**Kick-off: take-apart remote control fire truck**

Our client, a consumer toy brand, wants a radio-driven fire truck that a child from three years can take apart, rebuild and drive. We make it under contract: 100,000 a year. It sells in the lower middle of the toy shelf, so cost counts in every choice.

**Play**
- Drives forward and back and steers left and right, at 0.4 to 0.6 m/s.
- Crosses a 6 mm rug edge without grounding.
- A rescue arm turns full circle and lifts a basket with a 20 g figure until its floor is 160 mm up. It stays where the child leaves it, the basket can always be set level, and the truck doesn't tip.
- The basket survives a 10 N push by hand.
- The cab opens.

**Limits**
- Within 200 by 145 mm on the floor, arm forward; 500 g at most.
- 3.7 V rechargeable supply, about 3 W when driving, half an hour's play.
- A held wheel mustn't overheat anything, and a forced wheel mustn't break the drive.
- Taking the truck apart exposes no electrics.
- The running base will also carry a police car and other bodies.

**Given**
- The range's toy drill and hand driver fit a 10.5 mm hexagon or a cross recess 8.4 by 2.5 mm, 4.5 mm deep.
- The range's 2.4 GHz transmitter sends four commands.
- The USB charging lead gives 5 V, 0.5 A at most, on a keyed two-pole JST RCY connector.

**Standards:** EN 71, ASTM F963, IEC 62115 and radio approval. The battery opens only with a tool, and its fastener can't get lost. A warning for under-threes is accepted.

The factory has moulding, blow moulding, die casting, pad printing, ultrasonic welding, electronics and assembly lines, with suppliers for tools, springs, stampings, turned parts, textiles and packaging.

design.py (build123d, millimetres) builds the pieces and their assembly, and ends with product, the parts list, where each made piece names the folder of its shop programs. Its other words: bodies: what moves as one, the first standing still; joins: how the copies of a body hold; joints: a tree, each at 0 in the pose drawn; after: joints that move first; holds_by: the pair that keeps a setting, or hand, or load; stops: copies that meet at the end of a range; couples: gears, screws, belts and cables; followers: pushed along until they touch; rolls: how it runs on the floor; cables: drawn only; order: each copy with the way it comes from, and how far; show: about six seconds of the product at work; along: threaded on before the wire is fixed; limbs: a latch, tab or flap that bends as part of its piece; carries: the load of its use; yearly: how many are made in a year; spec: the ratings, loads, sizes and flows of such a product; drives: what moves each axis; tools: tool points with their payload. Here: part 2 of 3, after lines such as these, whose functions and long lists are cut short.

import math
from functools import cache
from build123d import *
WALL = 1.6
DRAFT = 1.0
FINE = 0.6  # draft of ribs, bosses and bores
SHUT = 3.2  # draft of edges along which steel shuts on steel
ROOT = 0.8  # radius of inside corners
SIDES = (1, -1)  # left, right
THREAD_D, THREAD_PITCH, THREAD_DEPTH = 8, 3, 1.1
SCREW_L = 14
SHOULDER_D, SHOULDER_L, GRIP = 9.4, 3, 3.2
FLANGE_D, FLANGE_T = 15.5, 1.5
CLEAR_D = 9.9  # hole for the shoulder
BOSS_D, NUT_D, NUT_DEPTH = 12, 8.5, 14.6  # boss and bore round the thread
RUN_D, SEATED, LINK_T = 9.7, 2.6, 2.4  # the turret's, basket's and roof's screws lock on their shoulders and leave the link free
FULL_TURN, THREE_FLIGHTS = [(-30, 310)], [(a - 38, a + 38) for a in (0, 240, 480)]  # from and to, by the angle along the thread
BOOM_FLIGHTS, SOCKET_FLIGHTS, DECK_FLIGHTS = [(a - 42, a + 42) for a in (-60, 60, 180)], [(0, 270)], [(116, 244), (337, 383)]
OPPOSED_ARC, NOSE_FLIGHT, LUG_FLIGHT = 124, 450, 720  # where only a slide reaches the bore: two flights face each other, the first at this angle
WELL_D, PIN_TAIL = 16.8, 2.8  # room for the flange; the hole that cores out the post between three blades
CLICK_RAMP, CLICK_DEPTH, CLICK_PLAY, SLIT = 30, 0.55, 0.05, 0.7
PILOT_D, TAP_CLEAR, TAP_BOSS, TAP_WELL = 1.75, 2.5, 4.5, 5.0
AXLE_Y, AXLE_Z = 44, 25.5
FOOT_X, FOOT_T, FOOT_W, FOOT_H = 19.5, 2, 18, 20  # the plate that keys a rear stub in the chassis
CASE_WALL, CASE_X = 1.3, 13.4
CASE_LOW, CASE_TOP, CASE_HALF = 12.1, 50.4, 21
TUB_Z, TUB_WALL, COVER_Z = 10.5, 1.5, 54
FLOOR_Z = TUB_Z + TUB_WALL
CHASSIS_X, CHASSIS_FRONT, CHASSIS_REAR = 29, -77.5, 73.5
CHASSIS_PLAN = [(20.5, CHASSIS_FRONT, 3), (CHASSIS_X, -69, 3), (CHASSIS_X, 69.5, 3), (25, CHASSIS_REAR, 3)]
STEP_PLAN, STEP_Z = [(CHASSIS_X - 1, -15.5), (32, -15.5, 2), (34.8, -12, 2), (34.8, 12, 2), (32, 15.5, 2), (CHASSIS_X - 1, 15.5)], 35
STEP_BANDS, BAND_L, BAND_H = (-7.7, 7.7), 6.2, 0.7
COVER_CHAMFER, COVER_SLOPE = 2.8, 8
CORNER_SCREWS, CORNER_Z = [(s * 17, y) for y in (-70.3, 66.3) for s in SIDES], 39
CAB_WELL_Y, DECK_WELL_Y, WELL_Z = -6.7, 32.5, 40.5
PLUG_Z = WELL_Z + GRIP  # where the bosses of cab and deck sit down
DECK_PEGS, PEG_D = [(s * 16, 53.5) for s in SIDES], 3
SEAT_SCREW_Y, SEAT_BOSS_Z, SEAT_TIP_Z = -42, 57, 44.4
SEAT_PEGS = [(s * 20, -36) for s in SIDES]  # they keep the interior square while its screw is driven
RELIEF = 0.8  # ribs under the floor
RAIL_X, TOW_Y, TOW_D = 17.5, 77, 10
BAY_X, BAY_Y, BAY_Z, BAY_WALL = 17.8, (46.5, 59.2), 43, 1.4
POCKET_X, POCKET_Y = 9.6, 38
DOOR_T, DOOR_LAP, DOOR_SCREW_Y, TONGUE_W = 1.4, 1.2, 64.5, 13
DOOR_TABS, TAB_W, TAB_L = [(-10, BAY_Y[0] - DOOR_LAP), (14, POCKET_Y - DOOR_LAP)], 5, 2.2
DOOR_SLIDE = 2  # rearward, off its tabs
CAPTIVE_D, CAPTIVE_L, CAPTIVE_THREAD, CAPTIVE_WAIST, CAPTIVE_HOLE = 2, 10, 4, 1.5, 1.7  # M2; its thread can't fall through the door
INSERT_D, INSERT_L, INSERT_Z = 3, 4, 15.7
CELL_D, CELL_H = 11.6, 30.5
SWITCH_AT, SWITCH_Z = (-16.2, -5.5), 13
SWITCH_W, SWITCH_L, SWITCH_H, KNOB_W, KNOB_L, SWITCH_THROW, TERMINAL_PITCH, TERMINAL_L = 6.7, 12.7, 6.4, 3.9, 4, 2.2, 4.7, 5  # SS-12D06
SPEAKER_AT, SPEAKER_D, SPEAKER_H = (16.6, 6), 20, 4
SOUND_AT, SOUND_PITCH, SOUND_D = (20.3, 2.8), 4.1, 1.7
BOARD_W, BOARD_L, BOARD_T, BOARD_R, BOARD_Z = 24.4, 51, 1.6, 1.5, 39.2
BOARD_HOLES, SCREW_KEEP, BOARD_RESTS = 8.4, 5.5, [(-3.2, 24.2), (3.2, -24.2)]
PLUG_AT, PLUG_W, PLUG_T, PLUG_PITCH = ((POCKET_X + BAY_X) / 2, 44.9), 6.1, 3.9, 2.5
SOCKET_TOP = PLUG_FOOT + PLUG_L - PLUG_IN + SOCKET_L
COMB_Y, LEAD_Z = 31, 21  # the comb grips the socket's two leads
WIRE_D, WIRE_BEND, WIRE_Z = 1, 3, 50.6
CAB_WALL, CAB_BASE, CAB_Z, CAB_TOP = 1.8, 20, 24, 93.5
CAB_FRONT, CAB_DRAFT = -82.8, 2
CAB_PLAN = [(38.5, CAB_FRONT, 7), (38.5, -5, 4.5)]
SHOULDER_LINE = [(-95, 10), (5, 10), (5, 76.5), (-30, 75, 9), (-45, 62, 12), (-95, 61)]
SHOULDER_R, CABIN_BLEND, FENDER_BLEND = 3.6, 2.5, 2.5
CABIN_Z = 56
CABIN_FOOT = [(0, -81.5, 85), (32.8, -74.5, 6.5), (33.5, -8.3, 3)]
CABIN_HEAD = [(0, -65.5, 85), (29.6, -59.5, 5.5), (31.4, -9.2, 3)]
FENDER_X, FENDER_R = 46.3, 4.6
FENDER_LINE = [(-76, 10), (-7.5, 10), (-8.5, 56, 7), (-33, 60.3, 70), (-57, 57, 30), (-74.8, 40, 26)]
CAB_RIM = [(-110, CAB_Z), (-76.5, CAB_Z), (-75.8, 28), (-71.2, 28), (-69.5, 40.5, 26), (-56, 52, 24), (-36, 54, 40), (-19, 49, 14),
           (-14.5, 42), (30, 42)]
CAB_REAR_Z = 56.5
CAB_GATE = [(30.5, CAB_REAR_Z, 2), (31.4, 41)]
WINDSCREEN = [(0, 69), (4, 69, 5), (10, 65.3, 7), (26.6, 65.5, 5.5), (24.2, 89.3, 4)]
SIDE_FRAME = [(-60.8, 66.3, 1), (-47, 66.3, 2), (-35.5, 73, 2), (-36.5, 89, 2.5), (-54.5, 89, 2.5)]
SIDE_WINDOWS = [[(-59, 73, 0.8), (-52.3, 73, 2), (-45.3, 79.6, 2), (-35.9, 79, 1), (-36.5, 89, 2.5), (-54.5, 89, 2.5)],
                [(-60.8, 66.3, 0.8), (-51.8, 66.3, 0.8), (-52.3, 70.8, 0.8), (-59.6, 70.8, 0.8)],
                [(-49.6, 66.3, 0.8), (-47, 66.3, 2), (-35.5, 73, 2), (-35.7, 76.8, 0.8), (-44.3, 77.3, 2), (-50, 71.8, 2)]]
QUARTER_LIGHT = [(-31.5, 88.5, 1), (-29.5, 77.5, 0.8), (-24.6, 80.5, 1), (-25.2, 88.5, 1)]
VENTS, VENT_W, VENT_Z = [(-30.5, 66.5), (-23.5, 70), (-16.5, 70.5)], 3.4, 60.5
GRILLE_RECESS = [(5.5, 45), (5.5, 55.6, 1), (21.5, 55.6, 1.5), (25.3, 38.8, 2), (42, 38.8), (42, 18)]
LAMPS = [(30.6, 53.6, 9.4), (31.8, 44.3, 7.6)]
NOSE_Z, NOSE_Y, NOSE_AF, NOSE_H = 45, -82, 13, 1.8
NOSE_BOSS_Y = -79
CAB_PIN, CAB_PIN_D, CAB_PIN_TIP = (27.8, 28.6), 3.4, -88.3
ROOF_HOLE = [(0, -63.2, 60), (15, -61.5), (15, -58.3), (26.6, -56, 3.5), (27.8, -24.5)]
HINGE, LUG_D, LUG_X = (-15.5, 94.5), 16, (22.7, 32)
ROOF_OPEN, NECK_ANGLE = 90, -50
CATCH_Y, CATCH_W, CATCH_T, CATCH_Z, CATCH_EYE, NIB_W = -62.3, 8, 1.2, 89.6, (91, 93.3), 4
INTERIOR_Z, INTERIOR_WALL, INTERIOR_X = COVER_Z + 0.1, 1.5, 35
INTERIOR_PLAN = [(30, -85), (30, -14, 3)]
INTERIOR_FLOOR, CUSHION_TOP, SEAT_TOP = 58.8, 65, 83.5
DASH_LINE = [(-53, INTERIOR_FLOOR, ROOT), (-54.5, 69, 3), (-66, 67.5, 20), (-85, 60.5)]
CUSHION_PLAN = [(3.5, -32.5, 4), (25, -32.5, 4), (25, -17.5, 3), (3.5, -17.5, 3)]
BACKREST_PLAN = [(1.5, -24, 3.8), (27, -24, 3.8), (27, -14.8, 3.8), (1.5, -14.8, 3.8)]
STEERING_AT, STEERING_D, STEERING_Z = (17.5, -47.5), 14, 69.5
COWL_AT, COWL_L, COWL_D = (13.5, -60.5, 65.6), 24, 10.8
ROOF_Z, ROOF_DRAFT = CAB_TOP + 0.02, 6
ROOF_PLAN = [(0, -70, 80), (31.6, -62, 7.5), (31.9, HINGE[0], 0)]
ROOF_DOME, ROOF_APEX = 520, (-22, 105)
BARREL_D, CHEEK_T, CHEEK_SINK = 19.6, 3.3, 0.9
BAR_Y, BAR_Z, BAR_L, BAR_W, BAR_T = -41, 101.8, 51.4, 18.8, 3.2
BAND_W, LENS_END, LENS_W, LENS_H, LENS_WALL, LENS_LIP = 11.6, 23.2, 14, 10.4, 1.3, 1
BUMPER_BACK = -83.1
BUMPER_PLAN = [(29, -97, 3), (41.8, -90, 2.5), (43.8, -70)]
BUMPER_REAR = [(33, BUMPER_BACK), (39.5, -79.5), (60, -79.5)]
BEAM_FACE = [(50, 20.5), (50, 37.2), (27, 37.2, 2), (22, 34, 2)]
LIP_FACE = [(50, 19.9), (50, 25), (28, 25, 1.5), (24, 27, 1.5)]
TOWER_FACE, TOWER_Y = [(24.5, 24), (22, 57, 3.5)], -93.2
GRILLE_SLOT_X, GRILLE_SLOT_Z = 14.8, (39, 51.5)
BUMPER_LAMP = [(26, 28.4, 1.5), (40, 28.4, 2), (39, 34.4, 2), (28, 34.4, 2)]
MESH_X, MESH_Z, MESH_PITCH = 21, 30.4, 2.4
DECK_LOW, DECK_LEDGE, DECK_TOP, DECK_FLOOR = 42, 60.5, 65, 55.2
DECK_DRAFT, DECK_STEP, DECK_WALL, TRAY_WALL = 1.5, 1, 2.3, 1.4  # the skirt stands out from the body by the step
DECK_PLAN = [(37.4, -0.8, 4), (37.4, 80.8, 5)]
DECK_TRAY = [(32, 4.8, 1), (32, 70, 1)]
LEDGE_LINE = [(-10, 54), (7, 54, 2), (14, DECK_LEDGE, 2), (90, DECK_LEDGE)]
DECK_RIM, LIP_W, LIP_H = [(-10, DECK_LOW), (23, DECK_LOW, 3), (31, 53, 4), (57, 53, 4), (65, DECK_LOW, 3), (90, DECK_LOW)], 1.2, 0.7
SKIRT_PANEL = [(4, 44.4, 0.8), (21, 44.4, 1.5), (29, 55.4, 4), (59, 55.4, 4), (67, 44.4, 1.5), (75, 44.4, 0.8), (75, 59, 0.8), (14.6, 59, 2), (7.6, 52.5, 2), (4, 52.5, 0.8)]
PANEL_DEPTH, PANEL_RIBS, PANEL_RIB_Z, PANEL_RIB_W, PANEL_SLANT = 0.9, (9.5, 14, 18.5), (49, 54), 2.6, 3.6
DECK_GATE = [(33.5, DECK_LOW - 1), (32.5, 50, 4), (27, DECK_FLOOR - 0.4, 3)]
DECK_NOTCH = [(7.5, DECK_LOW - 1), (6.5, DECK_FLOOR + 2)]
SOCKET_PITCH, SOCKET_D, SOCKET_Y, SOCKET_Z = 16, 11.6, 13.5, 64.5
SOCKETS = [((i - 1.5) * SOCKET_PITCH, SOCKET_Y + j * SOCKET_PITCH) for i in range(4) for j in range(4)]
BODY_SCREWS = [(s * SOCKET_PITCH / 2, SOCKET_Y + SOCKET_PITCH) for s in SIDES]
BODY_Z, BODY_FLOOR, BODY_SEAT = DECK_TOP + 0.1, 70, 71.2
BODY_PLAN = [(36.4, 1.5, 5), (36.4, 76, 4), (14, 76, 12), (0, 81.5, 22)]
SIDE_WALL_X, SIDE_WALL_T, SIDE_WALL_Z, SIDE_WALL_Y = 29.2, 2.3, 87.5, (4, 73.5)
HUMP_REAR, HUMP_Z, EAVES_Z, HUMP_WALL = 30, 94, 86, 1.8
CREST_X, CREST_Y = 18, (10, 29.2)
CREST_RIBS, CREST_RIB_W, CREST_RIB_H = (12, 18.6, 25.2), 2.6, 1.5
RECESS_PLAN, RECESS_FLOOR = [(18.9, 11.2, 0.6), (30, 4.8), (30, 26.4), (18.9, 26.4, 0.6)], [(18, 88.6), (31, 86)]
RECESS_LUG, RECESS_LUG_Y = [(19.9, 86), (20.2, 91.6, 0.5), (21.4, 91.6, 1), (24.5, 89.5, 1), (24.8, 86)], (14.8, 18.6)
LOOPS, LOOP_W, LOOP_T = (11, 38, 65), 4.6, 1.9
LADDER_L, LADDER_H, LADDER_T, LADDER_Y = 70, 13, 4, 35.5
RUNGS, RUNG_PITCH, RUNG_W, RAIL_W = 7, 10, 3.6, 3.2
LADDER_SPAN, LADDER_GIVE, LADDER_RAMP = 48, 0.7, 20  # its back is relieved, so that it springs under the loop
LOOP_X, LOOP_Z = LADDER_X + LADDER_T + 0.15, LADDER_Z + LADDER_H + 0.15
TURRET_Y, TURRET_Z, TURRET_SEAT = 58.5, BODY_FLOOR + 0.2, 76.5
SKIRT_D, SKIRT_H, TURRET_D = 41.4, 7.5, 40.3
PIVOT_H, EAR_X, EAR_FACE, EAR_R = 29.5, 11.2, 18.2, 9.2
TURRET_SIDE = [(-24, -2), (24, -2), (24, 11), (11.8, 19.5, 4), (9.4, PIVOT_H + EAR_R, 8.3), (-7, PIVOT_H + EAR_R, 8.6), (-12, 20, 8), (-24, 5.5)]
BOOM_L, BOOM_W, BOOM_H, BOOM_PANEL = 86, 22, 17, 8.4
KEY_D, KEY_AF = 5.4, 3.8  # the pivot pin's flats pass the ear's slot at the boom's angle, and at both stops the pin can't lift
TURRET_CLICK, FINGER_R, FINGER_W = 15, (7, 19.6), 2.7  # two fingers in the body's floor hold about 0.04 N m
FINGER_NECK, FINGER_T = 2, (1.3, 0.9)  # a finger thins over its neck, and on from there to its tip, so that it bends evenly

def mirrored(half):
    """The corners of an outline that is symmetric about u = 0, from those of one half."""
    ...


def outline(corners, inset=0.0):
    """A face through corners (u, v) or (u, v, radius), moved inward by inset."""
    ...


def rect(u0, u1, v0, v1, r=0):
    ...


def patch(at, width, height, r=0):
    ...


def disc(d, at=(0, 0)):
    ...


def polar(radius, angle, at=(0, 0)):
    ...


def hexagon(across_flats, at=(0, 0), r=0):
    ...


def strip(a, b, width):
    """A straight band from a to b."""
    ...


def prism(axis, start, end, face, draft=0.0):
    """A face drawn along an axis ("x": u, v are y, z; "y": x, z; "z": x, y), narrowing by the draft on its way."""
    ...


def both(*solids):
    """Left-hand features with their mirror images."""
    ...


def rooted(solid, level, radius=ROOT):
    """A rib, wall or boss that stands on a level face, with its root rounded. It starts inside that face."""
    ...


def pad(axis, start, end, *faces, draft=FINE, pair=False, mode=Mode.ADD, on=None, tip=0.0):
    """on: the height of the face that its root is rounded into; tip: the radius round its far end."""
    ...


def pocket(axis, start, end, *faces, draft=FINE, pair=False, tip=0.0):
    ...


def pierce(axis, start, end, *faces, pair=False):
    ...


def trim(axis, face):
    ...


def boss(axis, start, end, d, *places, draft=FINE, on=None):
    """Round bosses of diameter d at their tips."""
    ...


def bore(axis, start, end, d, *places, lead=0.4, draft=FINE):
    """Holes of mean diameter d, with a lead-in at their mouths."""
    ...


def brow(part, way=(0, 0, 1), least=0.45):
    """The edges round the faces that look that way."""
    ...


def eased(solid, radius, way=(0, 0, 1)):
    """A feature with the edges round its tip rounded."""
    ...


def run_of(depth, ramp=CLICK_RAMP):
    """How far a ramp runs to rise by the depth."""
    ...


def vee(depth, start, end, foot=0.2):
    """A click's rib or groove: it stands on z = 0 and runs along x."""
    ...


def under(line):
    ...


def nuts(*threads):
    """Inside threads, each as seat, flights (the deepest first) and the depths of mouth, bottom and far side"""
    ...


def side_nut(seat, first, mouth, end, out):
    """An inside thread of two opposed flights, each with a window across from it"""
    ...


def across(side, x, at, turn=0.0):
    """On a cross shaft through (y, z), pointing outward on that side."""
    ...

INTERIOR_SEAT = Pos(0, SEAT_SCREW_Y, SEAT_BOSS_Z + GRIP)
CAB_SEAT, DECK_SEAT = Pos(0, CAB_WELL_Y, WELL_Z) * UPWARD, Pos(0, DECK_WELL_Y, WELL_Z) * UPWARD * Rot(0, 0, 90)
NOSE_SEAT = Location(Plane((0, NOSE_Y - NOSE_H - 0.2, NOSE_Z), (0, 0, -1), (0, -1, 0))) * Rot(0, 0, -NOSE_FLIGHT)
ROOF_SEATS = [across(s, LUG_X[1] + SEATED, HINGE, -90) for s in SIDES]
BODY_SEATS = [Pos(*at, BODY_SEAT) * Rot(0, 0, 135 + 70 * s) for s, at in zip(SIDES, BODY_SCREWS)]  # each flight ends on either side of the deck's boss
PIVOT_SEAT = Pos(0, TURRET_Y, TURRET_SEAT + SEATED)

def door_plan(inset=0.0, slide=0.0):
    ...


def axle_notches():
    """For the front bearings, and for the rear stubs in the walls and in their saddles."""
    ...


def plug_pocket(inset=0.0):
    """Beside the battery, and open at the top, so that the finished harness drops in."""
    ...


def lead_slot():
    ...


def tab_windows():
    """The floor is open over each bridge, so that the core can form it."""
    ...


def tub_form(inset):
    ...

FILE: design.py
@cache
def make_tub():
    wells, belly = [(0, CAB_WELL_Y), (0, DECK_WELL_Y)], TUB_Z - RELIEF
    posts, leads = [(s * BOARD_HOLES, -AXLE_Y) for s in SIDES], [PLUG_AT[0] + s * PLUG_PITCH / 2 for s in SIDES]
    screw_slot = lambda d: patch((0, DOOR_SCREW_Y + DOOR_SLIDE / 2), d, d + DOOR_SLIDE, d / 2 - 0.05)
    with BuildPart() as tub:
        add(tub_form(0))
        add(tub_form(TUB_WALL), mode=Mode.SUBTRACT)
        pad("z", AXLE_Z, AXLE_Z - 3, rect(-TOW_D / 2, TOW_D / 2, CHASSIS_REAR - 1, TOW_Y), disc(TOW_D - 0.2, (0, TOW_Y)), draft=0)
        pierce("z", AXLE_Z, AXLE_Z - 3, disc(5.4, (0, TOW_Y)))
        # Underside: rails, skid plate and imitation drive parts
        ribs = [rect(s * RAIL_X - 1.3, s * RAIL_X + 1.3, *run) for s, run in ((1, (-65, -3)), (1, (7.2, POCKET_Y - 2)), (-1, (-65, -12)), (-1, (1, BAY_Y[0] - 2)))]
        zigzags = [[(17, -63), (0, -63)], [(17, -58.5), (0, -60)], [(17, -51), (12, -53.5), (6, -49)], [(17, -37), (12, -34.5), (6, -39)], [(17, -28), (0, -32)]]
        ribs += [strip((s * a[0], a[1]), (s * b[0], b[1]), 1.7) for line in zigzags for a, b in zip(line, line[1:]) for s in SIDES]
        pad("z", TUB_Z + 0.3, belly, *ribs, disc(18, (0, -AXLE_Y)), disc(8, (0, -59)), patch((0, 13.2), 18, 13, 2), patch(SWITCH_AT, 8.6, 15.6, 0.6), draft=0)
        pad("z", TUB_Z + 0.3, belly - 0.6, disc(8, (0, 13.2)), *(patch((s * 5.2, 13.2), 2.2, 14.6) for s in SIDES), draft=0)
        pad("z", TUB_Z + 0.3, belly - 0.9, *(patch((0, y), 12.2, 1.8, 0.5) for y in (-59, 13.2)), draft=0)
        pierce("z", belly - 1, TUB_Z, disc(13, (0, -AXLE_Y)), disc(4.6, (0, -59)), disc(4.6, (0, 13.2)))
        pierce("z", belly, belly + 0.4, *(disc(1, polar(7.75, a, (0, -AXLE_Y))) for a in range(0, 360, 90)))
        # Rim round the battery door, and the bridges that its tabs slide over
        rim = (door_plan(-1.5, DOOR_SLIDE) - door_plan(-0.25, DOOR_SLIDE)) & rect(-30, 30, 0, DOOR_SCREW_Y + 4.9)
        pad("z", TUB_Z + 0.3, TUB_Z - DOOR_T, *rim.faces(), draft=0)
        pad("z", TUB_Z + 0.3, TUB_Z - DOOR_T - WALL, *(patch((x, y - 2.3), TAB_W + 3.2, 3.8) for x, y in DOOR_TABS), draft=0)
        # Inside
        boss("z", FLOOR_Z - 0.3, WELL_Z + WALL, WELL_D + 2.6, *wells, on=FLOOR_Z)
        boss("z", FLOOR_Z - 0.3, CORNER_Z, TAP_WELL + 2.4, *CORNER_SCREWS, on=FLOOR_Z)
        pad("z", FLOOR_Z - 0.3, BAY_Z + BAY_WALL, outline([(-BAY_X, BAY_Y[0], 1), (BAY_X, BAY_Y[0], 1), (BAY_X, BAY_Y[1], 1), (-BAY_X, BAY_Y[1], 1)], -BAY_WALL), on=FLOOR_Z)
        pad("z", FLOOR_Z - 0.3, BAY_Z + BAY_WALL, plug_pocket(0.1 - BAY_WALL), on=FLOOR_Z)
        pad("z", FLOOR_Z - 0.3, WELL_Z + WALL, patch((POCKET_X - 1.8, POCKET_Y), 3.2, 3.4))  # web from the pocket to the deck's well
        # A saddle for each rear stub, with a slot for its foot
        pad("z", FLOOR_Z - 0.3, AXLE_Z, patch((FOOT_X + FOOT_T / 2, AXLE_Y), FOOT_T + 3.5, FOOT_W + 3.5, 1.5), pair=True, on=FLOOR_Z)
        foot = lambda play: patch((FOOT_X + FOOT_T / 2, AXLE_Y), FOOT_T + play, FOOT_W + play)
        pocket("z", AXLE_Z, FLOOR_Z + 0.5, foot(0.45), pair=True)
        pocket("z", AXLE_Z, AXLE_Z - 0.5, foot(1.1), draft=35, pair=True)
        add([*axle_notches(), *tab_windows()], mode=Mode.SUBTRACT)
        boss("z", FLOOR_Z - 0.3, INSERT_Z + INSERT_L, 2 * INSERT_D, (0, DOOR_SCREW_Y))
        pad("z", FLOOR_Z - 0.3, INSERT_Z, screw_slot(TAP_CLEAR + 2.6))
        pad("z", FLOOR_Z - 0.3, SWITCH_Z + 4.5, patch(SWITCH_AT, SWITCH_W + 3.4, SWITCH_L + 3.4, 1.5), on=FLOOR_Z)
        pocket("z", SWITCH_Z + 4.5, SWITCH_Z, patch(SWITCH_AT, SWITCH_W + 0.4, SWITCH_L + 0.4))
        pad("z", FLOOR_Z - 0.3, LEAD_Z + 2.4, rect(9, leads[0] + 2.2, COMB_Y - 0.8, COMB_Y + 0.8))
        tooth_gap = mirrored([(WIRE_D / 2, LEAD_Z - 0.6), (WIRE_D / 2, LEAD_Z + 1.6), (WIRE_D / 2 + 0.5, LEAD_Z + 2.5)])
        pierce("y", COMB_Y - 1, COMB_Y + 1, *(outline([(x + u, z) for u, z in tooth_gap]) for x in leads))
        boss("z", FLOOR_Z - 0.3, BOARD_Z, 2.6, *((x, y - AXLE_Y) for x, y in BOARD_RESTS), on=FLOOR_Z)
        boss("z", FLOOR_Z - 0.3, BOARD_Z, TAP_BOSS - 0.3, *posts, on=FLOOR_Z)
        pad("z", FLOOR_Z - 0.3, BOARD_Z - 6, patch((0, -AXLE_Y), 2 * BOARD_HOLES, 1.5), on=FLOOR_Z)
        pad("z", FLOOR_Z - 0.3, FLOOR_Z + 4.5, *(patch((0, y), 2 * CASE_X - 0.3, 1.5) for y in (-60, -32)), draft=DRAFT, on=FLOOR_Z)
        ring = disc(SPEAKER_D + 2.6, SPEAKER_AT) - disc(SPEAKER_D + 0.2, SPEAKER_AT)
        pad("z", FLOOR_Z - 0.3, FLOOR_Z + 2.4, ring, draft=0)
        pocket("z", TUB_Z, WELL_Z, *(disc(WELL_D + 0.4, at) for at in wells), tip=0.5)
        pierce("z", WELL_Z - 1, WELL_Z + 2, *(disc(CLEAR_D, at) for at in wells))
        pocket("z", TUB_Z - DOOR_T, CORNER_Z - 2.5, *(disc(TAP_WELL + 0.6, at) for at in CORNER_SCREWS))
        pierce("z", CORNER_Z - 3, CORNER_Z, *(disc(TAP_CLEAR, at) for at in CORNER_SCREWS))
        pocket("z", CORNER_Z, CORNER_Z - 1, *(disc(TAP_BOSS + 0.7, at) for at in CORNER_SCREWS), draft=12)
        pocket("z", TUB_Z, BAY_Z, rect(-BAY_X, BAY_X, *BAY_Y, 1.2), tip=ROOT - 0.1)
        pocket("z", TUB_Z, BAY_Z + BAY_WALL, plug_pocket())
        add(lead_slot(), mode=Mode.SUBTRACT)
        pad("z", BAY_Z + 0.3, TUB_Z + CELL_H + 0.3, *(patch((0, sum(BAY_Y) / 2 + s * 2.2), 2 * CELL_D + 4, 1.3) for s in SIDES))  # keep the pack from rattling
        # The door's screw pulls its insert against a shoulder; undone, it slides in a slot with the door
        bore("z", INSERT_Z + INSERT_L, INSERT_Z, INSERT_D, (0, DOOR_SCREW_Y), lead=0.3)
        pierce("z", TUB_Z, INSERT_Z, disc(TAP_CLEAR - 0.2, (0, DOOR_SCREW_Y)))
        pocket("z", TUB_Z, INSERT_Z - 1, screw_slot(TAP_CLEAR + 0.1))
        bore("z", BOARD_Z, BOARD_Z - 8, PILOT_D, *posts, lead=0.3)
        pocket("z", SWITCH_Z + 0.1, belly - 1, patch(SWITCH_AT, KNOB_W + 0.9, KNOB_W + SWITCH_THROW + 0.9))
        sound = [SOUND_AT, *(polar(SOUND_PITCH, a, SOUND_AT) for a in range(0, 360, 45)), *(polar(2 * SOUND_PITCH, a, SOUND_AT) for a in range(90, 271, 45))]
        pierce("z", belly - 1, FLOOR_Z + 2.5, *(disc(SOUND_D, at) for at in sound))
    return tub.part


@cache
def cover_form(inset):
    x, low = CHASSIS_X - 0.5, COVER_Z - COVER_CHAMFER
    with BuildPart() as form:
        pad("z", AXLE_Z, COVER_Z + 1, outline(mirrored(CHASSIS_PLAN), inset), draft=DRAFT)
        trim("y", outline(mirrored([(x + 6, 0), (x + 6, low - 6), (x - COVER_CHAMFER, COVER_Z)]), inset))
        trim("x", outline([(-90, 0), (CHASSIS_REAR + 6, 0), (CHASSIS_REAR + 6, COVER_Z - COVER_SLOPE - 6), (CHASSIS_REAR - COVER_SLOPE - 2, COVER_Z + 2), (-90, COVER_Z + 2)], inset))
        fillet([e for e in form.edges() if e.bounding_box().min.Z > AXLE_Z + 1], ROOT + (TUB_WALL - inset) / 2)
    return form.part


def nose_recess(inset=0.0):
    """Over the bumper screw's thread."""
    return prism("z", COVER_Z + 1, NOSE_Z + THREAD_D / 2 + WALL + inset, rect(inset - 4.8, 4.8 - inset, -90, NOSE_SEAT.position.Y + SCREW_L - 1.7 - inset, 1), 2)


@cache
def make_cover():
    wells, seat, nose = [(0, CAB_WELL_Y), (0, DECK_WELL_Y)], (0, SEAT_SCREW_Y), (0, NOSE_Z)
    ceiling, tip = COVER_Z - TUB_WALL, NOSE_SEAT.position.Y + SCREW_L
    with BuildPart() as cover:
        add(cover_form(0))
        pad("z", AXLE_Z, STEP_Z, outline(STEP_PLAN), draft=DRAFT, pair=True)
        fillet([e for e in cover.edges(Select.NEW) if e.center().Z > AXLE_Z + 1], 0.6)
        pad("z", AXLE_Z, STEP_Z + BAND_H, *(rect(CHASSIS_X - 1, STEP_PLAN[2][0] + BAND_H, y - BAND_L / 2, y + BAND_L / 2) for y in STEP_BANDS), draft=DRAFT, pair=True)
        fillet([e for e in cover.edges().filter_by(Axis.Y) if abs(e.center().Z - STEP_Z - BAND_H) < 0.01 and 0 < CHASSIS_X - abs(e.center().X) < 0.5], 0.6)
        add(cover_form(TUB_WALL), mode=Mode.SUBTRACT)
        pocket("z", AXLE_Z, STEP_Z - TUB_WALL, *(rect(CHASSIS_X + 0.1, 33.3, y - 3.3, y + 3.3, 0.8) for y in (-8, 0, 8)), draft=DRAFT, pair=True, tip=0.4)
        add(axle_notches(), mode=Mode.SUBTRACT)
        # Inside
        boss("z", ceiling + 0.3, WELL_Z + WALL, BOSS_D + 3.2, *wells, on=ceiling)
        pillars = Part() + [rooted(prism("z", ceiling + 0.3, CORNER_Z - 1, disc(TAP_BOSS + 0.35, at), FINE), ceiling) for at in CORNER_SCREWS]
        add(pillars & cover_form(TUB_WALL / 2))
        boss("z", ceiling + 0.3, SEAT_TIP_Z, BOSS_D - 0.6, seat, on=ceiling)
        saddle = prism("y", CHASSIS_FRONT + 1.2, -60, outline(mirrored([(BOSS_D / 2 - 0.1, NOSE_Z - BOSS_D / 2, 5.7), (BOSS_D / 2 + 0.15, ceiling + 0.3)])))
        add(rooted(saddle & prism("z", COVER_Z, 30, rect(-10, 10, -90, tip - 0.05), FINE), ceiling) & cover_form(TUB_WALL / 2))
        pad("z", ceiling + 0.3, SOCKET_TOP + 0.4, patch((PLUG_AT[0], PLUG_AT[1] + 1.35), 3, 1.4), on=ceiling)  # keeps the battery's socket down in its pocket
        pad("z", ceiling + 0.3, CASE_TOP + 0.15, *(patch((19, -AXLE_Y + s * 13), 10, 1.2) for s in SIDES), draft=0, pair=True)
        pad("z", ceiling + 0.3, CASE_TOP - 4, *(patch((CASE_X - 1.7, -AXLE_Y + s * 8), 3.1, 1.5) for s in SIDES), draft=DRAFT, pair=True, on=ceiling)
        # Ribs that hold down the feet of the rear stubs, and the switch
        pad("z", ceiling + 0.3, AXLE_Z + FOOT_H / 2 + 0.15, *(rect(FOOT_X - 0.5, FOOT_X + 3.5, y - 0.9, y + 0.9, 0.7) for y in (AXLE_Y - 5, AXLE_Y + 5)), pair=True, on=ceiling)
        x, y = SWITCH_AT[0] - SWITCH_W / 2 + 0.7, SWITCH_AT[1]
        tee = mirrored([(4.5, 1.1, 0.7), (4.5, -1.2, 0.7), (1.15, -1.2, 1), (1.15, -5, 0.7)])
        pad("z", ceiling + 0.3, SWITCH_Z + SWITCH_H + 0.3, outline([(x + v, y + u, *r) for u, v, *r in tee]), on=ceiling)
        # Outside: sockets for cab and deck, bosses for the interior and the bumper
        boss("z", COVER_Z - 0.3, DECK_FLOOR, BOSS_D + 3.6, wells[1])
        boss("z", COVER_Z - 0.3, DECK_FLOOR, 6, *DECK_PEGS, *((x, 13.5) for x, _ in DECK_PEGS))
        pad("z", DECK_FLOOR, DECK_FLOOR + 2.6, *(disc(PEG_D, at) for at in DECK_PEGS), draft=4)
        boss("z", COVER_Z - 0.3, SEAT_BOSS_Z, BOSS_D, seat, on=COVER_Z)
        add([eased(prism("z", COVER_Z - 0.3, SEAT_BOSS_Z, disc(PEG_D, at), DRAFT), 0.7) for at in SEAT_PEGS])
        boss("y", CHASSIS_FRONT + 1.2, NOSE_BOSS_Y, BOSS_D - 0.4, nose)
        add(nose_recess(), mode=Mode.SUBTRACT)
        pocket("z", DECK_FLOOR + 0.1, PLUG_Z, *(disc(BOSS_D + 0.6, at) for at in wells))
        pierce("z", PLUG_Z + 1, WELL_Z, *(disc(CLEAR_D, at) for at in wells))
        bore("z", CORNER_Z - 1, CORNER_Z + 8, PILOT_D, *CORNER_SCREWS, lead=0.3)
        side_nut(NOSE_SEAT, NOSE_FLIGHT, NOSE_BOSS_Y - NOSE_SEAT.position.Y, SCREW_L, BOSS_D)
        nuts((INTERIOR_SEAT, FULL_TURN, GRIP, NUT_DEPTH, NUT_DEPTH + 2))
    return cover.part


@cache
def make_door():
    with BuildPart() as door:
        pad("z", TUB_Z, TUB_Z - DOOR_T, door_plan(), *(rect(x - TAB_W / 2, x + TAB_W / 2, y - TAB_L, y + 1) for x, y in DOOR_TABS), draft=0)
        bore("z", TUB_Z - DOOR_T, TUB_Z, CAPTIVE_HOLE, (0, DOOR_SCREW_Y), lead=0.3, draft=0)
    return door.part


# Cab

@cache
def hood_form(inset):
    plan = [(x, y + inset / 2 * (y == CAB_FRONT), r) for x, y, r in CAB_PLAN]
    with BuildPart() as hood:
        pad("z", CAB_BASE, 80, outline(mirrored(plan), inset), draft=CAB_DRAFT)
        trim("x", outline(SHOULDER_LINE, inset))
        fillet(brow(hood.part), SHOULDER_R - inset)
    return hood.part


@cache
def cabin_form(inset):
    with BuildPart() as cabin:
        loft([Pos(0, 0, CABIN_Z - 1.05 * inset) * outline(mirrored(CABIN_FOOT), inset), Pos(0, 0, CAB_TOP - max(inset, 0)) * outline(mirrored(CABIN_HEAD), inset)], ruled=True)
    return cabin.part


@cache
def fender_form(inset):
    with BuildPart() as fender:
        pad("z", CAB_BASE, 70, rect(inset - FENDER_X, FENDER_X - inset, -100, 20), draft=DRAFT)
        trim("x", outline(FENDER_LINE, inset))
        fillet([e for s in SIDES for e in brow(fender.part, (s, 0, 0)) if e.center().Z > CAB_BASE + 1], FENDER_R - inset)
    return fender.part


def flute(inset):
    """The hollow in the cab's back above its rear boss."""
    return prism("z", 100, CAB_REAR_Z + 2 - inset, disc(10.2 + 2 * inset, (0, CAB_WELL_Y)), FINE)


@cache
def cab_form(inset):
    with BuildPart() as form:
        add(hood_form(inset))
        for piece, blend in ((cabin_form(inset), CABIN_BLEND), (fender_form(inset), FENDER_BLEND)):
            add(piece)
            if not inset:
                fillet([e for e in form.edges(Select.NEW) if e.center().Z > CAB_BASE + 1], blend)
    return form.part


def lean(z):
    """Where the cab's front lies at a height."""
    return CAB_FRONT + (z - CAB_BASE) * math.tan(math.radians(CAB_DRAFT))


@cache
def cab_skin():
    """The cab as one solid with its relief, before it is hollowed."""
    with BuildPart() as cab:
        add(cab_form(0))
        fillet(cab.faces().sort_by(Axis.Z)[-1].edges(), 1.2)
        # Beads round the windows
        frames = [prism("x", 26, 40, outline(SIDE_FRAME, -1.5)), prism("x", 26, 40, outline(QUARTER_LIGHT, -1.2))]
        add(cabin_form(-0.6) & (Part() + [*both(*frames), prism("y", -90, -60.5, outline(mirrored(WINDSCREEN), -1.7))]))
        pad("z", 72, HINGE[1], rect(LUG_X[0] - 0.5, LUG_X[1] + 0.15, -12, HINGE[0] + LUG_D / 2 + 0.25), pair=True)  # pillars under the lugs
        # Recess for the bumper, and vents
        skin = prism("x", -50, 50, outline([(-90, 10), (lean(10) + 1, 10), (lean(70) + 1, 70), (-90, 70)]))
        vents = Part() + both(*(prism("x", 30, 42, rect(y - VENT_W / 2, y + VENT_W / 2, VENT_Z, top, 1.6)) for y, top in VENTS))
        add([prism("y", -90, -70, outline(mirrored(GRILLE_RECESS))) & skin, vents - hood_form(0.7)], mode=Mode.SUBTRACT)
        # Lamps, locating pins and the nose boss
        lamps = [prism("y", lean(z) + 4, lean(z) - 1, disc(d + 0.3, (x, z)), 2) - prism("y", lean(z) - 1, lean(z) - 0.1, disc(d - 2.2, (x, z)), 15)
                 + prism("y", lean(z), lean(z) - 1.1, disc(d - 4.2, (x, z)), 35) for x, z, d in LAMPS]
        pin = prism("y", lean(CAB_PIN[1]) + 1.5, CAB_PIN_TIP, disc(CAB_PIN_D + 0.15, CAB_PIN), FINE) - prism("y", CAB_PIN_TIP, CAB_PIN_TIP + 2.5, disc(1.4, CAB_PIN))
        nose = prism("y", NOSE_Y + 2, NOSE_Y, hexagon(NOSE_AF + 3, (0, NOSE_Z), 3), DRAFT) + prism("y", NOSE_Y, NOSE_Y - NOSE_H, hexagon(NOSE_AF, (0, NOSE_Z), 1.5), 2)
        add([*both(*lamps, pin), nose])
    return cab.part

def cab_arches():
    """What is open underneath: the wheel arches, and the gate for the chassis."""
    return [prism("x", -70, 70, outline(under(CAB_RIM))), prism("y", -16, 30, outline(mirrored(CAB_GATE)))]


def front_windows():
    return [prism("y", -90, -59.8, outline(mirrored(WINDSCREEN))), prism("y", -90, -75, disc(CLEAR_D, (0, NOSE_Z)))]


def side_windows():
    return [prism("x", 26.8, 40, outline(window)) for window in (*SIDE_WINDOWS, QUARTER_LIGHT)]


def lug_neck():
    """Room for the roof's barrel behind a lug; its floor stops the open roof."""
    return prism("x", 20, 40, outline([HINGE, polar(14, NECK_ANGLE, HINGE), polar(18, 0, HINGE), polar(14, 50, HINGE)]))


def roof_opening():
    low = HINGE[1] - BARREL_D / 2 - 0.4
    between_lugs = prism("z", low, 110, rect(0.25 - LUG_X[0], LUG_X[0] - 0.25, HINGE[0] - 9.3, 0), -SHUT)
    return [prism("z", CAB_TOP - 2.4, 110, outline(mirrored(ROOF_HOLE))), between_lugs]


def nib():
    reach = CLICK_DEPTH + 0.9
    y, z = CATCH_Y + CLICK_DEPTH, CATCH_EYE[0] + CLICK_PLAY + run_of(CLICK_DEPTH)
    ramps = outline([(y, z), (y, z + 0.16), (y - reach, z + 0.16 + run_of(reach)), (y - 2.8, CAB_TOP), (y - 2.8, z - run_of(reach)), (y - reach, z - run_of(reach))])
    return prism("x", -NIB_W / 2, NIB_W / 2, ramps & rect(-70, -60, CATCH_EYE[0] - 0.3, CAB_TOP - 0.05))


@cache
def make_cab():
    rear = (0, CAB_WELL_Y)
    with BuildPart() as cab:
        add(cab_skin())
        add(cab_form(CAB_WALL) - flute(CAB_WALL), mode=Mode.SUBTRACT)
        add([*cab_arches(), *front_windows(), *both(*side_windows(), lug_neck())], mode=Mode.SUBTRACT)
        # Hinge lugs; and the rear boss for the screw from below
        add([*both(prism("x", LUG_X[0] - 0.5, LUG_X[1], disc(LUG_D, HINGE), FINE)), prism("z", CAB_REAR_Z + 1.9, PLUG_Z, disc(BOSS_D + 0.2, rear), FINE)])
        add([*roof_opening(), flute(0)], mode=Mode.SUBTRACT)
        # Ribs behind the vents, and the nib for the roof's catch
        ribs = Part() + both(*(prism("z", 76, VENT_Z, rect(33.9, 38, y - 1.2, y + 1.2), FINE) for y, _ in VENTS))
        add([ribs & hood_form(CAB_WALL / 2), nib()])
        for seat in ROOF_SEATS:
            side_nut(seat, LUG_FLIGHT, SEATED, SCREW_L - 1.4, BOSS_D)
        nuts((CAB_SEAT, FULL_TURN, GRIP, NUT_DEPTH, NUT_DEPTH + 4))
    return cab.part


@cache
def interior_form(inset):
    arc = Edge.make_ellipse(COWL_D / 2 - inset, COWL_L / 2 - inset, start_angle=-90, end_angle=90)
    cowl = Solid.revolve(Face(Wire([arc, Edge.make_line(arc @ 1, arc @ 0)])), 360, Axis.Y)
    with BuildPart() as form:
        pad("z", INTERIOR_Z, 90, outline(mirrored(INTERIOR_PLAN), inset), draft=2)
        trim("x", outline([(-85, 45), (-5, 45), (-5, INTERIOR_FLOOR), *DASH_LINE], inset))
        add(cabin_form(CAB_WALL + 0.2 + inset), mode=Mode.INTERSECT)
        if inset:
            fillet(brow(form.part), 0.5)
        seats = [eased(prism("z", INTERIOR_FLOOR - 2.5, top - inset, outline(plan, inset), 2), 2.3 - inset)
                 for plan, top in ((CUSHION_PLAN, CUSHION_TOP), (BACKREST_PLAN, SEAT_TOP))]
        column = eased(prism("z", INTERIOR_FLOOR - 2.5, STEERING_Z - inset, disc(STEERING_D + 1.6 - 2 * inset, STEERING_AT), 3), 0.2 + inset / 3)
        add([*both(*seats), column, Pos(COWL_AT) * Rot(0, 0, 90) * cowl])
    return form.part


@cache
def make_interior():
    screw = (0, SEAT_SCREW_Y)
    with BuildPart() as interior:
        add(interior_form(0))
        pad("z", INTERIOR_Z, INTERIOR_Z + INTERIOR_WALL, rect(20, INTERIOR_X, -68, -14.6, 3), draft=2, pair=True)  # covers the wheels from inside
        add(interior_form(INTERIOR_WALL), mode=Mode.SUBTRACT)
        pad("z", SEAT_BOSS_Z, SEAT_BOSS_Z + GRIP, disc(FLANGE_D + 0.5, screw), draft=0)
        pierce("z", SEAT_BOSS_Z - 1, 70, disc(CLEAR_D, screw))
        boss("z", INTERIOR_FLOOR - 1, INTERIOR_Z, PEG_D + 2.8, *SEAT_PEGS, on=INTERIOR_FLOOR - INTERIOR_WALL)
        bore("z", INTERIOR_Z, INTERIOR_FLOOR - INTERIOR_WALL, PEG_D + 0.1, *SEAT_PEGS)
        # Steering wheel: a rim, a hub and three spokes
        spokes = [strip(STEERING_AT, polar(6, a, STEERING_AT), 1.6) for a in (90, 210, 330)]
        pad("z", STEERING_Z - 0.5, STEERING_Z + 1.4, disc(STEERING_D, STEERING_AT) - disc(STEERING_D - 3.6, STEERING_AT), disc(4, STEERING_AT), *spokes, draft=0)
        add(prism("z", 60, 75, rect(-15, 15, -70, -67.8, 1)) - interior_form(0.5), mode=Mode.SUBTRACT)
    return interior.part


@cache
def roof_form(inset):
    with BuildPart() as form:
        pad("z", ROOF_Z, 107, outline([(x, y + inset * (y == HINGE[0]), r) for x, y, r in mirrored(ROOF_PLAN)], inset), draft=ROOF_DRAFT)
        with Locations(Pos(0, ROOF_APEX[0], ROOF_APEX[1] - ROOF_DOME) * Rot(90, 0, 0)):
            Sphere(ROOF_DOME - inset, mode=Mode.INTERSECT)
        fillet([e for e in brow(form.part) if e.center().Y < HINGE[0] - 3], 2.4 - inset)
        pocket("z", 110, BAR_Z - inset, patch((0, BAR_Y), BAR_L + 1.5 + 2 * inset, BAR_W + 0.9 + 2 * inset, 7.6 + inset), draft=DRAFT)
    return form.part


def lug_room():
    """Room in the roof for the cab's lugs; the notches' edges stop it when it is open."""
    y, z = HINGE
    notch = prism("x", 0, 40, outline([HINGE, polar(14, -10, HINGE), polar(14, NECK_ANGLE + ROOF_OPEN, HINGE)]))
    notch &= prism("y", -40, 0, outline([(LUG_X[0] - 0.6, z - 4), (40, z - 4), (40, z + 11), (LUG_X[0] - 0.35, z + 11)]))
    room = Part() + [prism("x", -40, 40, disc(LUG_D + 0.8, HINGE)), prism("x", -40, 40, outline([HINGE, (y - 12, ROOF_Z), (y - 12, 80), (0, 80), (0, z)])), *both(notch)]
    return room & prism("y", -40, 0, outline(mirrored([(LUG_X[1] + 0.47, 80), (LUG_X[1] + 0.19, z + 10)])))


def catch_eye():
    return prism("y", -90, CATCH_Y + CATCH_T + 0.5, rect(-NIB_W / 2 - 0.5, NIB_W / 2 + 0.5, *CATCH_EYE))


@cache
def make_roof():
    cheek, z = LUG_X[1] + CHEEK_T, HINGE[1]
    with BuildPart() as roof:
        add(roof_form(0))
        add(prism("x", 1 - cheek, cheek - 1, disc(BARREL_D - 0.2, HINGE)) & prism("x", -50, 50, rect(-40, 0, z, 110)))
        add(roof_form(WALL), mode=Mode.SUBTRACT)
        pad("x", LUG_X[1] - 0.3, cheek + 0.5, disc(BARREL_D + 0.1, HINGE), draft=DRAFT, pair=True)
        trim("y", outline(mirrored([(cheek - 0.15, z - 12), (cheek, z), (cheek - 0.15, z + 12)])))
        add(lug_room(), mode=Mode.SUBTRACT)
        pocket("x", cheek, cheek - CHEEK_SINK, disc(WELL_D, HINGE), draft=10, pair=True)
        for s in SIDES:
            bore("x", s * (cheek - CHEEK_SINK), s * (LUG_X[1] - 1), RUN_D, HINGE)
        pierce("z", BAR_Z + 1, BAR_Z - 3, disc(TAP_CLEAR, (0, BAR_Y)))
        tongue = prism("z", ROOF_APEX[1] - 2.4, CATCH_Z, rect(-CATCH_W / 2, CATCH_W / 2, CATCH_Y - 0.12, CATCH_Y + CATCH_T + 0.12), FINE)
        add(tongue.chamfer(0.35, None, [tongue.edges().group_by(Axis.Z)[0].sort_by(Axis.Y)[0]]) - catch_eye())
    return roof.part


def lens_plan(inset):
    return outline([(BAND_W / 2 + 0.15, -LENS_W / 2), (LENS_END, -LENS_W / 2, 6.8), (LENS_END, LENS_W / 2, 6.8), (BAND_W / 2 + 0.15, LENS_W / 2)], inset)


@cache
def lens_form(inset):
    with BuildPart() as form:
        pad("z", 0, LENS_H - inset, lens_plan(inset), draft=DRAFT)
        fillet([e for e in brow(form.part) if e.center().X > BAND_W / 2 + 3], 6.2 - inset)
    return form.part


@cache
def make_lens():
    with BuildPart() as lens:
        add(lens_form(0))
        pad("z", 0, LENS_LIP, *(lens_plan(-LENS_LIP) & rect(BAND_W / 2 + 0.5, LENS_END + LENS_LIP / 2, -20, 20)).faces(), draft=0)  # flat at the gate
        add(lens_form(LENS_WALL), mode=Mode.SUBTRACT)
    return lens.part


@cache
def make_light_bar():
    rebate = (lens_plan(-LENS_LIP - 0.15) & rect(BAND_W / 2 + 0.3, 40, -20, 20)).face()
    with BuildPart() as bar:
        pad("z", BAR_T, LENS_H + 0.7, patch((0, 0), BAND_W, LENS_W + 2.3), draft=DRAFT)
        fillet([e for e in brow(bar.part) if abs(e.center().X) < 1], 7.4)
        add(eased(prism("z", 0, BAR_T, patch((0, 0), BAR_L, BAR_W, 7.4), 2), 0.8))
        add(both(prism("z", 0, BAR_T, lens_plan(-0.15)), prism("z", 0, LENS_LIP + 0.05, rebate)), mode=Mode.SUBTRACT)
        vault = prism("z", 0, 12, patch((0, 0), BAND_W - 2.8, LENS_W - 0.6), DRAFT) & prism("x", -9, 9, rect(-6.8, 6.8, -9, LENS_H - 0.8, 6.1))
        add(vault.fillet(ROOT, [e for e in vault.edges() if abs(e.center().X) > BAND_W / 4 and e.center().Z > 0.1]), mode=Mode.SUBTRACT)
        boss("z", LENS_H - 0.5, 0, TAP_BOSS, (0, 0))
        bore("z", 0, LENS_H - 1.5, PILOT_D, (0, 0), lead=0.3)
    return bar.part


@cache
def bumper_plan(inset):
    return prism("z", 0, 70, outline(mirrored(BUMPER_PLAN), inset))


@cache
def bumper_form(inset):
    with BuildPart() as form:
        add(bumper_plan(inset) & prism("y", -75, -100, outline(mirrored(BEAM_FACE), inset), DRAFT))
        if not inset:
            fillet([e for e in brow(form.part) if e.center().Y < -77], 1.3)
            add(bumper_plan(-1) & prism("y", -75, -100, outline(mirrored(LIP_FACE)), DRAFT))
        add(eased(prism("y", -75, TOWER_Y + inset, outline(mirrored(TOWER_FACE), inset), 3), 2.2 - inset, (0, -1, 0)))
    return form.part


def behind_bumper():
    return prism("z", 0, 80, outline(mirrored([*BUMPER_REAR, (BUMPER_REAR[-1][0], -60)])))


@cache
def make_bumper():
    nose, front = (0, NOSE_Z), BUMPER_PLAN[0][1]
    with BuildPart() as bumper:
        add(bumper_form(0))
        add(bumper_form(WALL + 0.2), mode=Mode.SUBTRACT)
        add(behind_bumper(), mode=Mode.SUBTRACT)
        # Cup for the screw, sockets for the cab's pins
        boss("y", TOWER_Y + 1, NOSE_Y, WELL_D + 2.4, nose)
        pad("y", TOWER_Y + 1, BUMPER_BACK, rect(-5, 5, NOSE_Z + 6, TOWER_FACE[1][1] - 1.4))
        pocket("y", TOWER_Y - 1, NOSE_Y - NOSE_H - 0.2, disc(WELL_D + 0.2, nose), draft=DRAFT)
        pierce("y", NOSE_Y, TOWER_Y, hexagon(NOSE_AF + 0.2, nose, 1.6))
        pins = [(s * CAB_PIN[0], CAB_PIN[1]) for s in SIDES]
        boss("y", front + 1.5, BUMPER_BACK, 6, *pins)
        pocket("y", BUMPER_BACK, front + 3, *(disc(CAB_PIN_D + 0.35, at) for at in pins))
        # Grille slots, mesh band and lamps
        pocket("y", TOWER_Y, TOWER_Y + 0.8, *(rect(s * GRILLE_SLOT_X - 2.3, s * GRILLE_SLOT_X + 2.3, GRILLE_SLOT_Z[0] - 2.3, GRILLE_SLOT_Z[1] + 2.3, 2.2) for s in SIDES), draft=10)
        columns = int(MESH_X / MESH_PITCH * 2)
        cells = [(k * MESH_PITCH / 2, MESH_Z + row * 1.1) for k in range(-columns, columns + 1) for row in (-1.5, -0.5, 0.5, 1.5) if (k + row + 0.5) % 2 == 0]
        pocket("y", front - 0.1, front + 0.5, patch((0, MESH_Z), 2 * MESH_X + 2.2, 5.3, 0.5), draft=10)
        pierce("y", front, front + 0.85, *(outline([(x - 0.8, z), (x, z - 0.7), (x + 0.8, z), (x, z + 0.7)]) for x, z in cells))
        glass = prism("y", -100, -86, outline(BUMPER_LAMP, 1.1)) - bumper_plan(-0.2) - prism("y", -100, -86, patch((33, 31.6), 1.2, 10))
        add(both(((bumper_plan(-0.8) - bumper_plan(0.5)) & prism("y", -100, -86, outline(BUMPER_LAMP))) - glass))
    return bumper.part


# Deck, rear body and ladders

def deck_form(inset, top):
    return prism("z", DECK_LOW, top, outline(mirrored(DECK_PLAN), inset), DECK_DRAFT)


def tray_form(grow):
    return prism("z", DECK_TOP, DECK_FLOOR + TRAY_WALL - grow, outline(mirrored(DECK_TRAY), -grow), DRAFT)


def deck_openings():
    """Wheel arches, the gate for the chassis with its notch, and a notch over the towing eye."""
    return [prism("x", -60, 60, outline(under(DECK_RIM))), prism("y", -20, 6, outline(mirrored(DECK_GATE))),
            prism("y", -20, 2.5, outline(mirrored(DECK_NOTCH))), prism("y", 75, 100, outline(mirrored([(8, DECK_LOW - 1), (7, 50, 3)])))]


@cache
def make_deck():
    floor, (low, high), notch_z = DECK_FLOOR + TRAY_WALL, PANEL_RIB_Z, DECK_LEDGE - 2.5
    with BuildPart() as deck:
        add(eased(deck_form(DECK_STEP, DECK_TOP), 1))
        add(deck_form(0, DECK_TOP) & prism("x", -50, 50, outline(under(LEDGE_LINE))))
        add(deck_form(-LIP_H, DECK_TOP) & prism("x", -50, 50, outline(under(DECK_RIM), -LIP_W)))
        ribs = [outline([(y, low, 0.4), (y + PANEL_RIB_W, low, 0.4), (y + PANEL_RIB_W + PANEL_SLANT, high, 0.4), (y + PANEL_SLANT, high, 0.4)]) for y in PANEL_RIBS]
        add(both(prism("x", 30, 40, (outline(SKIRT_PANEL) - ribs).face()) - deck_form(PANEL_DEPTH, DECK_TOP)), mode=Mode.SUBTRACT)
        # Tray and rear notch; the underside is cored out round them
        add(eased(tray_form(0), 0.5, (0, 0, -1)), mode=Mode.SUBTRACT)
        pocket("z", DECK_TOP, notch_z, rect(-7.5, 7.5, 72, 90, 1), draft=2, tip=0.5)
        keep = [tray_form(TRAY_WALL), prism("z", DECK_TOP, notch_z - WALL, rect(-9, 9, 69, 90), 2)]
        add(eased(deck_form(DECK_WALL, DECK_LEDGE), 0.6) - keep, mode=Mode.SUBTRACT)
        pocket("z", DECK_LEDGE - 1, DECK_TOP - WALL, rect(9.4, 33, 71.7, 77.6, 2.4), draft=DRAFT, pair=True, tip=ROOT)
        add(deck_openings(), mode=Mode.SUBTRACT)
        boss("z", floor - 0.3, SOCKET_Z, SOCKET_D, *SOCKETS, draft=DRAFT)
        pocket("z", SOCKET_Z, floor, *(disc(NUT_D, at) for at in SOCKETS if at not in BODY_SCREWS))
        boss("z", DECK_FLOOR, PLUG_Z, BOSS_D - 0.1, (0, DECK_WELL_Y))
        bore("z", DECK_FLOOR, floor + 0.1, PEG_D + 0.15, *DECK_PEGS, lead=0.3)
        nuts((DECK_SEAT, DECK_FLIGHTS, GRIP, NUT_DEPTH, NUT_DEPTH + 2),
             *((seat, SOCKET_FLIGHTS, BODY_SEAT - SOCKET_Z, NUT_DEPTH, NUT_DEPTH + 2) for seat in BODY_SEATS))
    return deck.part


def niche(grow):
    """In the hump's back, for the two screws."""
    half, y = BODY_SCREWS[0][0] + WELL_D / 2 + 0.3 + grow, BODY_SCREWS[0][1] - WELL_D / 2 - 0.3 - grow
    return prism("z", 100, 60, rect(-half, half, y, 60, 8 + grow), FINE)


@cache
def hump_form():
    half, rise = SIDE_WALL_X - 0.3, HUMP_Z - EAVES_Z
    base = rect(-half, half, SIDE_WALL_Y[0] - 0.5, HUMP_REAR, 2.5), rect(0.35 - half, half - 0.35, SIDE_WALL_Y[0] - 0.15, HUMP_REAR - 0.35, 2.15)
    rib = mirrored([(CREST_RIB_W / 2 + 0.1, HUMP_Z - 0.3), (CREST_RIB_W / 2 - 0.35, HUMP_Z + CREST_RIB_H, 0.4)])
    ends = mirrored([(CREST_X - 0.1, HUMP_Z - 0.3), (CREST_X - 0.1, HUMP_Z), (CREST_X - 0.1 - 2 * (half - CREST_X) / rise, HUMP_Z + 2)])
    with BuildPart() as hump:
        loft([Pos(0, 0, BODY_FLOOR - 1) * base[0], Pos(0, 0, EAVES_Z) * base[1], Pos(0, 0, HUMP_Z) * rect(-CREST_X, CREST_X, *CREST_Y, 1)], ruled=True)
        add([prism("x", -20, 20, outline([(y + u, *rest) for u, *rest in rib])) & prism("y", 0, 40, outline(ends)) for y in CREST_RIBS])
        add(niche(0), mode=Mode.SUBTRACT)
        recess = prism("z", HUMP_Z, EAVES_Z - 1, outline(RECESS_PLAN), 2) - prism("y", 0, 40, outline(under(RECESS_FLOOR)))
        add(both(recess), mode=Mode.SUBTRACT)
        lug = prism("y", 0, 40, outline(RECESS_LUG)) & prism("z", EAVES_Z + 0.5, HUMP_Z, rect(CREST_X + 0.3, 30, *RECESS_LUG_Y), 3)
        add(both(lug))
    return hump.part


def hump_room():
    """The hollow under the hump: wide below the recesses, and narrower between them"""
    wide, narrow = SIDE_WALL_X - 0.3 - HUMP_WALL, RECESS_PLAN[0][0] - HUMP_WALL
    front, rear, low = SIDE_WALL_Y[0] - 0.5, HUMP_REAR - HUMP_WALL, BODY_FLOOR - 3
    side = outline([(front, 60), (front + 0.4, EAVES_Z), (CREST_Y[0], HUMP_Z), (CREST_Y[1] + 0.3, HUMP_Z), (HUMP_REAR + 0.1, 60)], HUMP_WALL)
    upper = prism("x", -30, 30, side) & prism("z", low, HUMP_Z, rect(-narrow, narrow, 0, rear + 2), FINE)
    lower = prism("x", -30, 30, side) & prism("z", low, EAVES_Z - 1, rect(-wide, wide, 0, rear + 2), FINE)
    return Part() + [room.fillet(ROOT, [e for e in room.edges() if e.center().Z > low + 1]) for room in (upper.solid(), lower.solid())] - niche(HUMP_WALL)


def loop_windows():
    """Under each loop; their front and rear faces lean, because the core shuts on the cavity there."""
    top = LOOP_W / 2 - 0.1
    blade = prism("x", 0, 40, outline(mirrored([(top + (LOOP_Z - BODY_Z) * math.tan(math.radians(SHUT)), BODY_Z), (top, LOOP_Z)])))
    blade &= prism("z", BODY_Z, LOOP_Z, rect(SIDE_WALL_X - 0.4, LOOP_X + 0.2, -LOOP_W, LOOP_W), FINE)
    return both(*(Pos(0, y, 0) * blade for y in LOOPS))


@cache
def make_body():
    plan, turret, ceiling = mirrored(BODY_PLAN), (0, TURRET_Y), BODY_FLOOR - WALL
    studs = [(i * SOCKET_PITCH / 2, TURRET_Y + j * SOCKET_PITCH / 2) for i in SIDES for j in SIDES]
    with BuildPart() as body:
        pad("z", BODY_Z, BODY_FLOOR - 1.6, outline(plan), draft=2)
        pad("z", BODY_FLOOR - 1.6, BODY_FLOOR, outline(plan, 0.7), draft=8)
        # Side walls, with loops for the ladders that are cored through the floor
        wall = prism("z", BODY_FLOOR - 0.5, SIDE_WALL_Z + 1, rect(SIDE_WALL_X - SIDE_WALL_T, SIDE_WALL_X, *SIDE_WALL_Y), FINE)
        wall &= prism("x", 0, 50, outline([(0, 60), (SIDE_WALL_Y[1] + 0.5, 60), (SIDE_WALL_Y[1] - 0.6, SIDE_WALL_Z, 5), (0, SIDE_WALL_Z)]))
        arch = prism("y", 0, 80, outline([(0, 60), (LOOP_X + LOOP_T + 0.6, 60), (LOOP_X + LOOP_T - 0.1, LOOP_Z + 2.2, 2.5), (0, LOOP_Z + 2.2)]))
        loops = [arch & prism("z", BODY_FLOOR - 0.5, SIDE_WALL_Z, rect(SIDE_WALL_X - 1, LOOP_X + LOOP_T + 0.2, y - LOOP_W / 2, y + LOOP_W / 2), FINE) for y in LOOPS]
        square = both(prism("z", BODY_FLOOR, BODY_FLOOR + 2, rect(SIDE_WALL_X - 0.005, 40, 0, 80)))  # the ladders lie in these corners
        add([*(rooted(solid, BODY_FLOOR, 0.7) - square for solid in (hump_form(), *both(wall))), *both(*loops)])
        add(loop_windows(), mode=Mode.SUBTRACT)
        pocket("z", BODY_Z, ceiling, outline(plan, 2.2), draft=2, tip=ROOT)
        add(hump_room(), mode=Mode.SUBTRACT)
        # Screw bosses, and the studs that the turret's skirt turns round
        boss("z", BODY_FLOOR - 1, SOCKET_Z, BOSS_D + 0.8, *BODY_SCREWS, on=ceiling)
        pad("z", BODY_FLOOR - 0.5, BODY_SEAT, *(disc(FLANGE_D - 0.3, at) for at in BODY_SCREWS), draft=0)
        pocket("z", BODY_SEAT, SOCKET_Z, *(disc(CLEAR_D + 0.1, at) for at in BODY_SCREWS))
        add([rooted(prism("z", BODY_FLOOR - 0.5, TURRET_SEAT - 0.4, disc(SOCKET_D + 0.2, at), DRAFT), BODY_FLOOR, 0.6) for at in studs])
        boss("z", BODY_FLOOR - 0.5, TURRET_SEAT, BOSS_D, turret)
        boss("z", BODY_FLOOR - 1, BODY_Z, BOSS_D, turret, on=ceiling)
        pocket("z", TURRET_SEAT, BODY_FLOOR, *(disc(THREAD_D + 0.8, at) for at in studs), draft=DRAFT, tip=ROOT)
        # Ribs that locate it in the deck's tray
        tray = DECK_TRAY[0][0] - 0.15
        pad("z", BODY_FLOOR - 1, DECK_TOP - 3, *(rect(tray - 1.4, tray, a + LOOP_W, b - LOOP_W) for a, b in zip(LOOPS, LOOPS[1:])), pair=True, on=ceiling)
        tabs = Part() + [prism("z", HUMP_Z - 2, DECK_TOP - 3, rect(x - 0.8, x + 0.8, DECK_TRAY[0][1] - 0.1, 9), FINE) for x in (-SOCKET_PITCH, 0, SOCKET_PITCH)]
        add(tabs & prism("x", -30, 30, outline([(0, DECK_TOP - 3), (20, DECK_TOP - 3), (20, HUMP_Z - 1), (CREST_Y[0] + 0.5, HUMP_Z - 1), (SIDE_WALL_Y[0], EAVES_Z - 1), (0, EAVES_Z - 1)])))
        # Fingers that click under the turret's skirt
        root, tip, half = FINGER_R[0] + SLIT / 2, FINGER_R[1], FINGER_W / 2
        add(both(Pos(0, TURRET_Y, TURRET_Z) * vee(CLICK_DEPTH, tip - 1.6, tip, 0.4)))
        slit = rect(root, tip + SLIT, -half - SLIT, half + SLIT) - rect(0, tip, -half, half) + [disc(SLIT, (root, s * (half + SLIT / 2))) for s in SIDES]
        pierce("z", BODY_FLOOR - 3, BODY_FLOOR + 1, Pos(*turret) * slit.face(), pair=True)
        taper = [(root, ceiling), (root + FINGER_NECK, BODY_FLOOR - FINGER_T[0]), (tip, BODY_FLOOR - FINGER_T[1]), (tip, ceiling)]
        pierce("y", TURRET_Y - half, TURRET_Y + half, outline(taper), pair=True)
        nuts((PIVOT_SEAT, FULL_TURN, SEATED, NUT_DEPTH, NUT_DEPTH))
    return body.part


def ladder_relief():
    ends = mirrored([(LADDER_SPAN / 2 + run_of(1, LADDER_RAMP), -1), (LADDER_SPAN / 2 - run_of(LADDER_GIVE, LADDER_RAMP), LADDER_GIVE)])
    return prism("z", -LADDER_H / 2 - 2, LADDER_H / 2 + 2, outline([(x, LOOPS[1] - LADDER_Y + y) for y, x in ends]))


@cache
def make_ladder():
    gap = RUNG_PITCH - RUNG_W
    with BuildPart() as ladder:
        pad("x", 0, LADDER_T, patch((0, 0), LADDER_L, LADDER_H, 0.8), draft=DRAFT)
        fillet(brow(ladder.part, (1, 0, 0)), 0.5)
        pocket("x", LADDER_T, 0, *(patch(((k - RUNGS / 2) * RUNG_PITCH, 0), gap, LADDER_H - 2 * RAIL_W, 0.6) for k in range(RUNGS + 1)), draft=DRAFT)
        # Pips that click in on both sides of the middle loop, and let go under a pull
        add(ladder_relief(), mode=Mode.SUBTRACT)
        pip = vee(0.65, LADDER_H / 2 - RAIL_W + 0.4, LADDER_H / 2 - 0.7)
        add([across(1, LADDER_T, (LOOPS[1] - LADDER_Y + s * (LOOP_W / 2 + 1), 0), turn) * pip for s in SIDES for turn in (90, -90)])
    return ladder.part


# Turret, boom and basket

@cache
def turret_form(inset):
    floor = PIVOT_H - BOOM_H / 2 - 0.05
    with BuildPart() as form:
        pad("z", 0, 40, disc(TURRET_D - 2 * inset), draft=1.5)
        trim("x", outline(TURRET_SIDE, inset))
        pierce("y", -30, 30, outline(mirrored([(EAR_X + inset - 0.1, floor - inset), (EAR_X + inset + 0.15, 42)])))
        pocket("z", 42, TURRET_SEAT - TURRET_Z + LINK_T * (1 - inset / WALL), disc(WELL_D + 0.4 + 2 * inset))
    return form.part


def ear_hole():
    """Through the left ear; it bears on the screw's shoulder and on its crests."""
    pivot, step = (0, PIVOT_H), EAR_FACE - SHOULDER_L - 0.6
    return prism("x", EAR_FACE + 0.1, step, disc(RUN_D + 0.1, pivot), FINE) + prism("x", step, EAR_X - 1, disc(THREAD_D + 0.4, pivot), FINE)


def key_seat():
    """Through the right ear, at the foot of its slot."""
    return prism("x", -EAR_FACE, 1 - EAR_X, disc(KEY_D + 0.38, (0, PIVOT_H)), FINE)
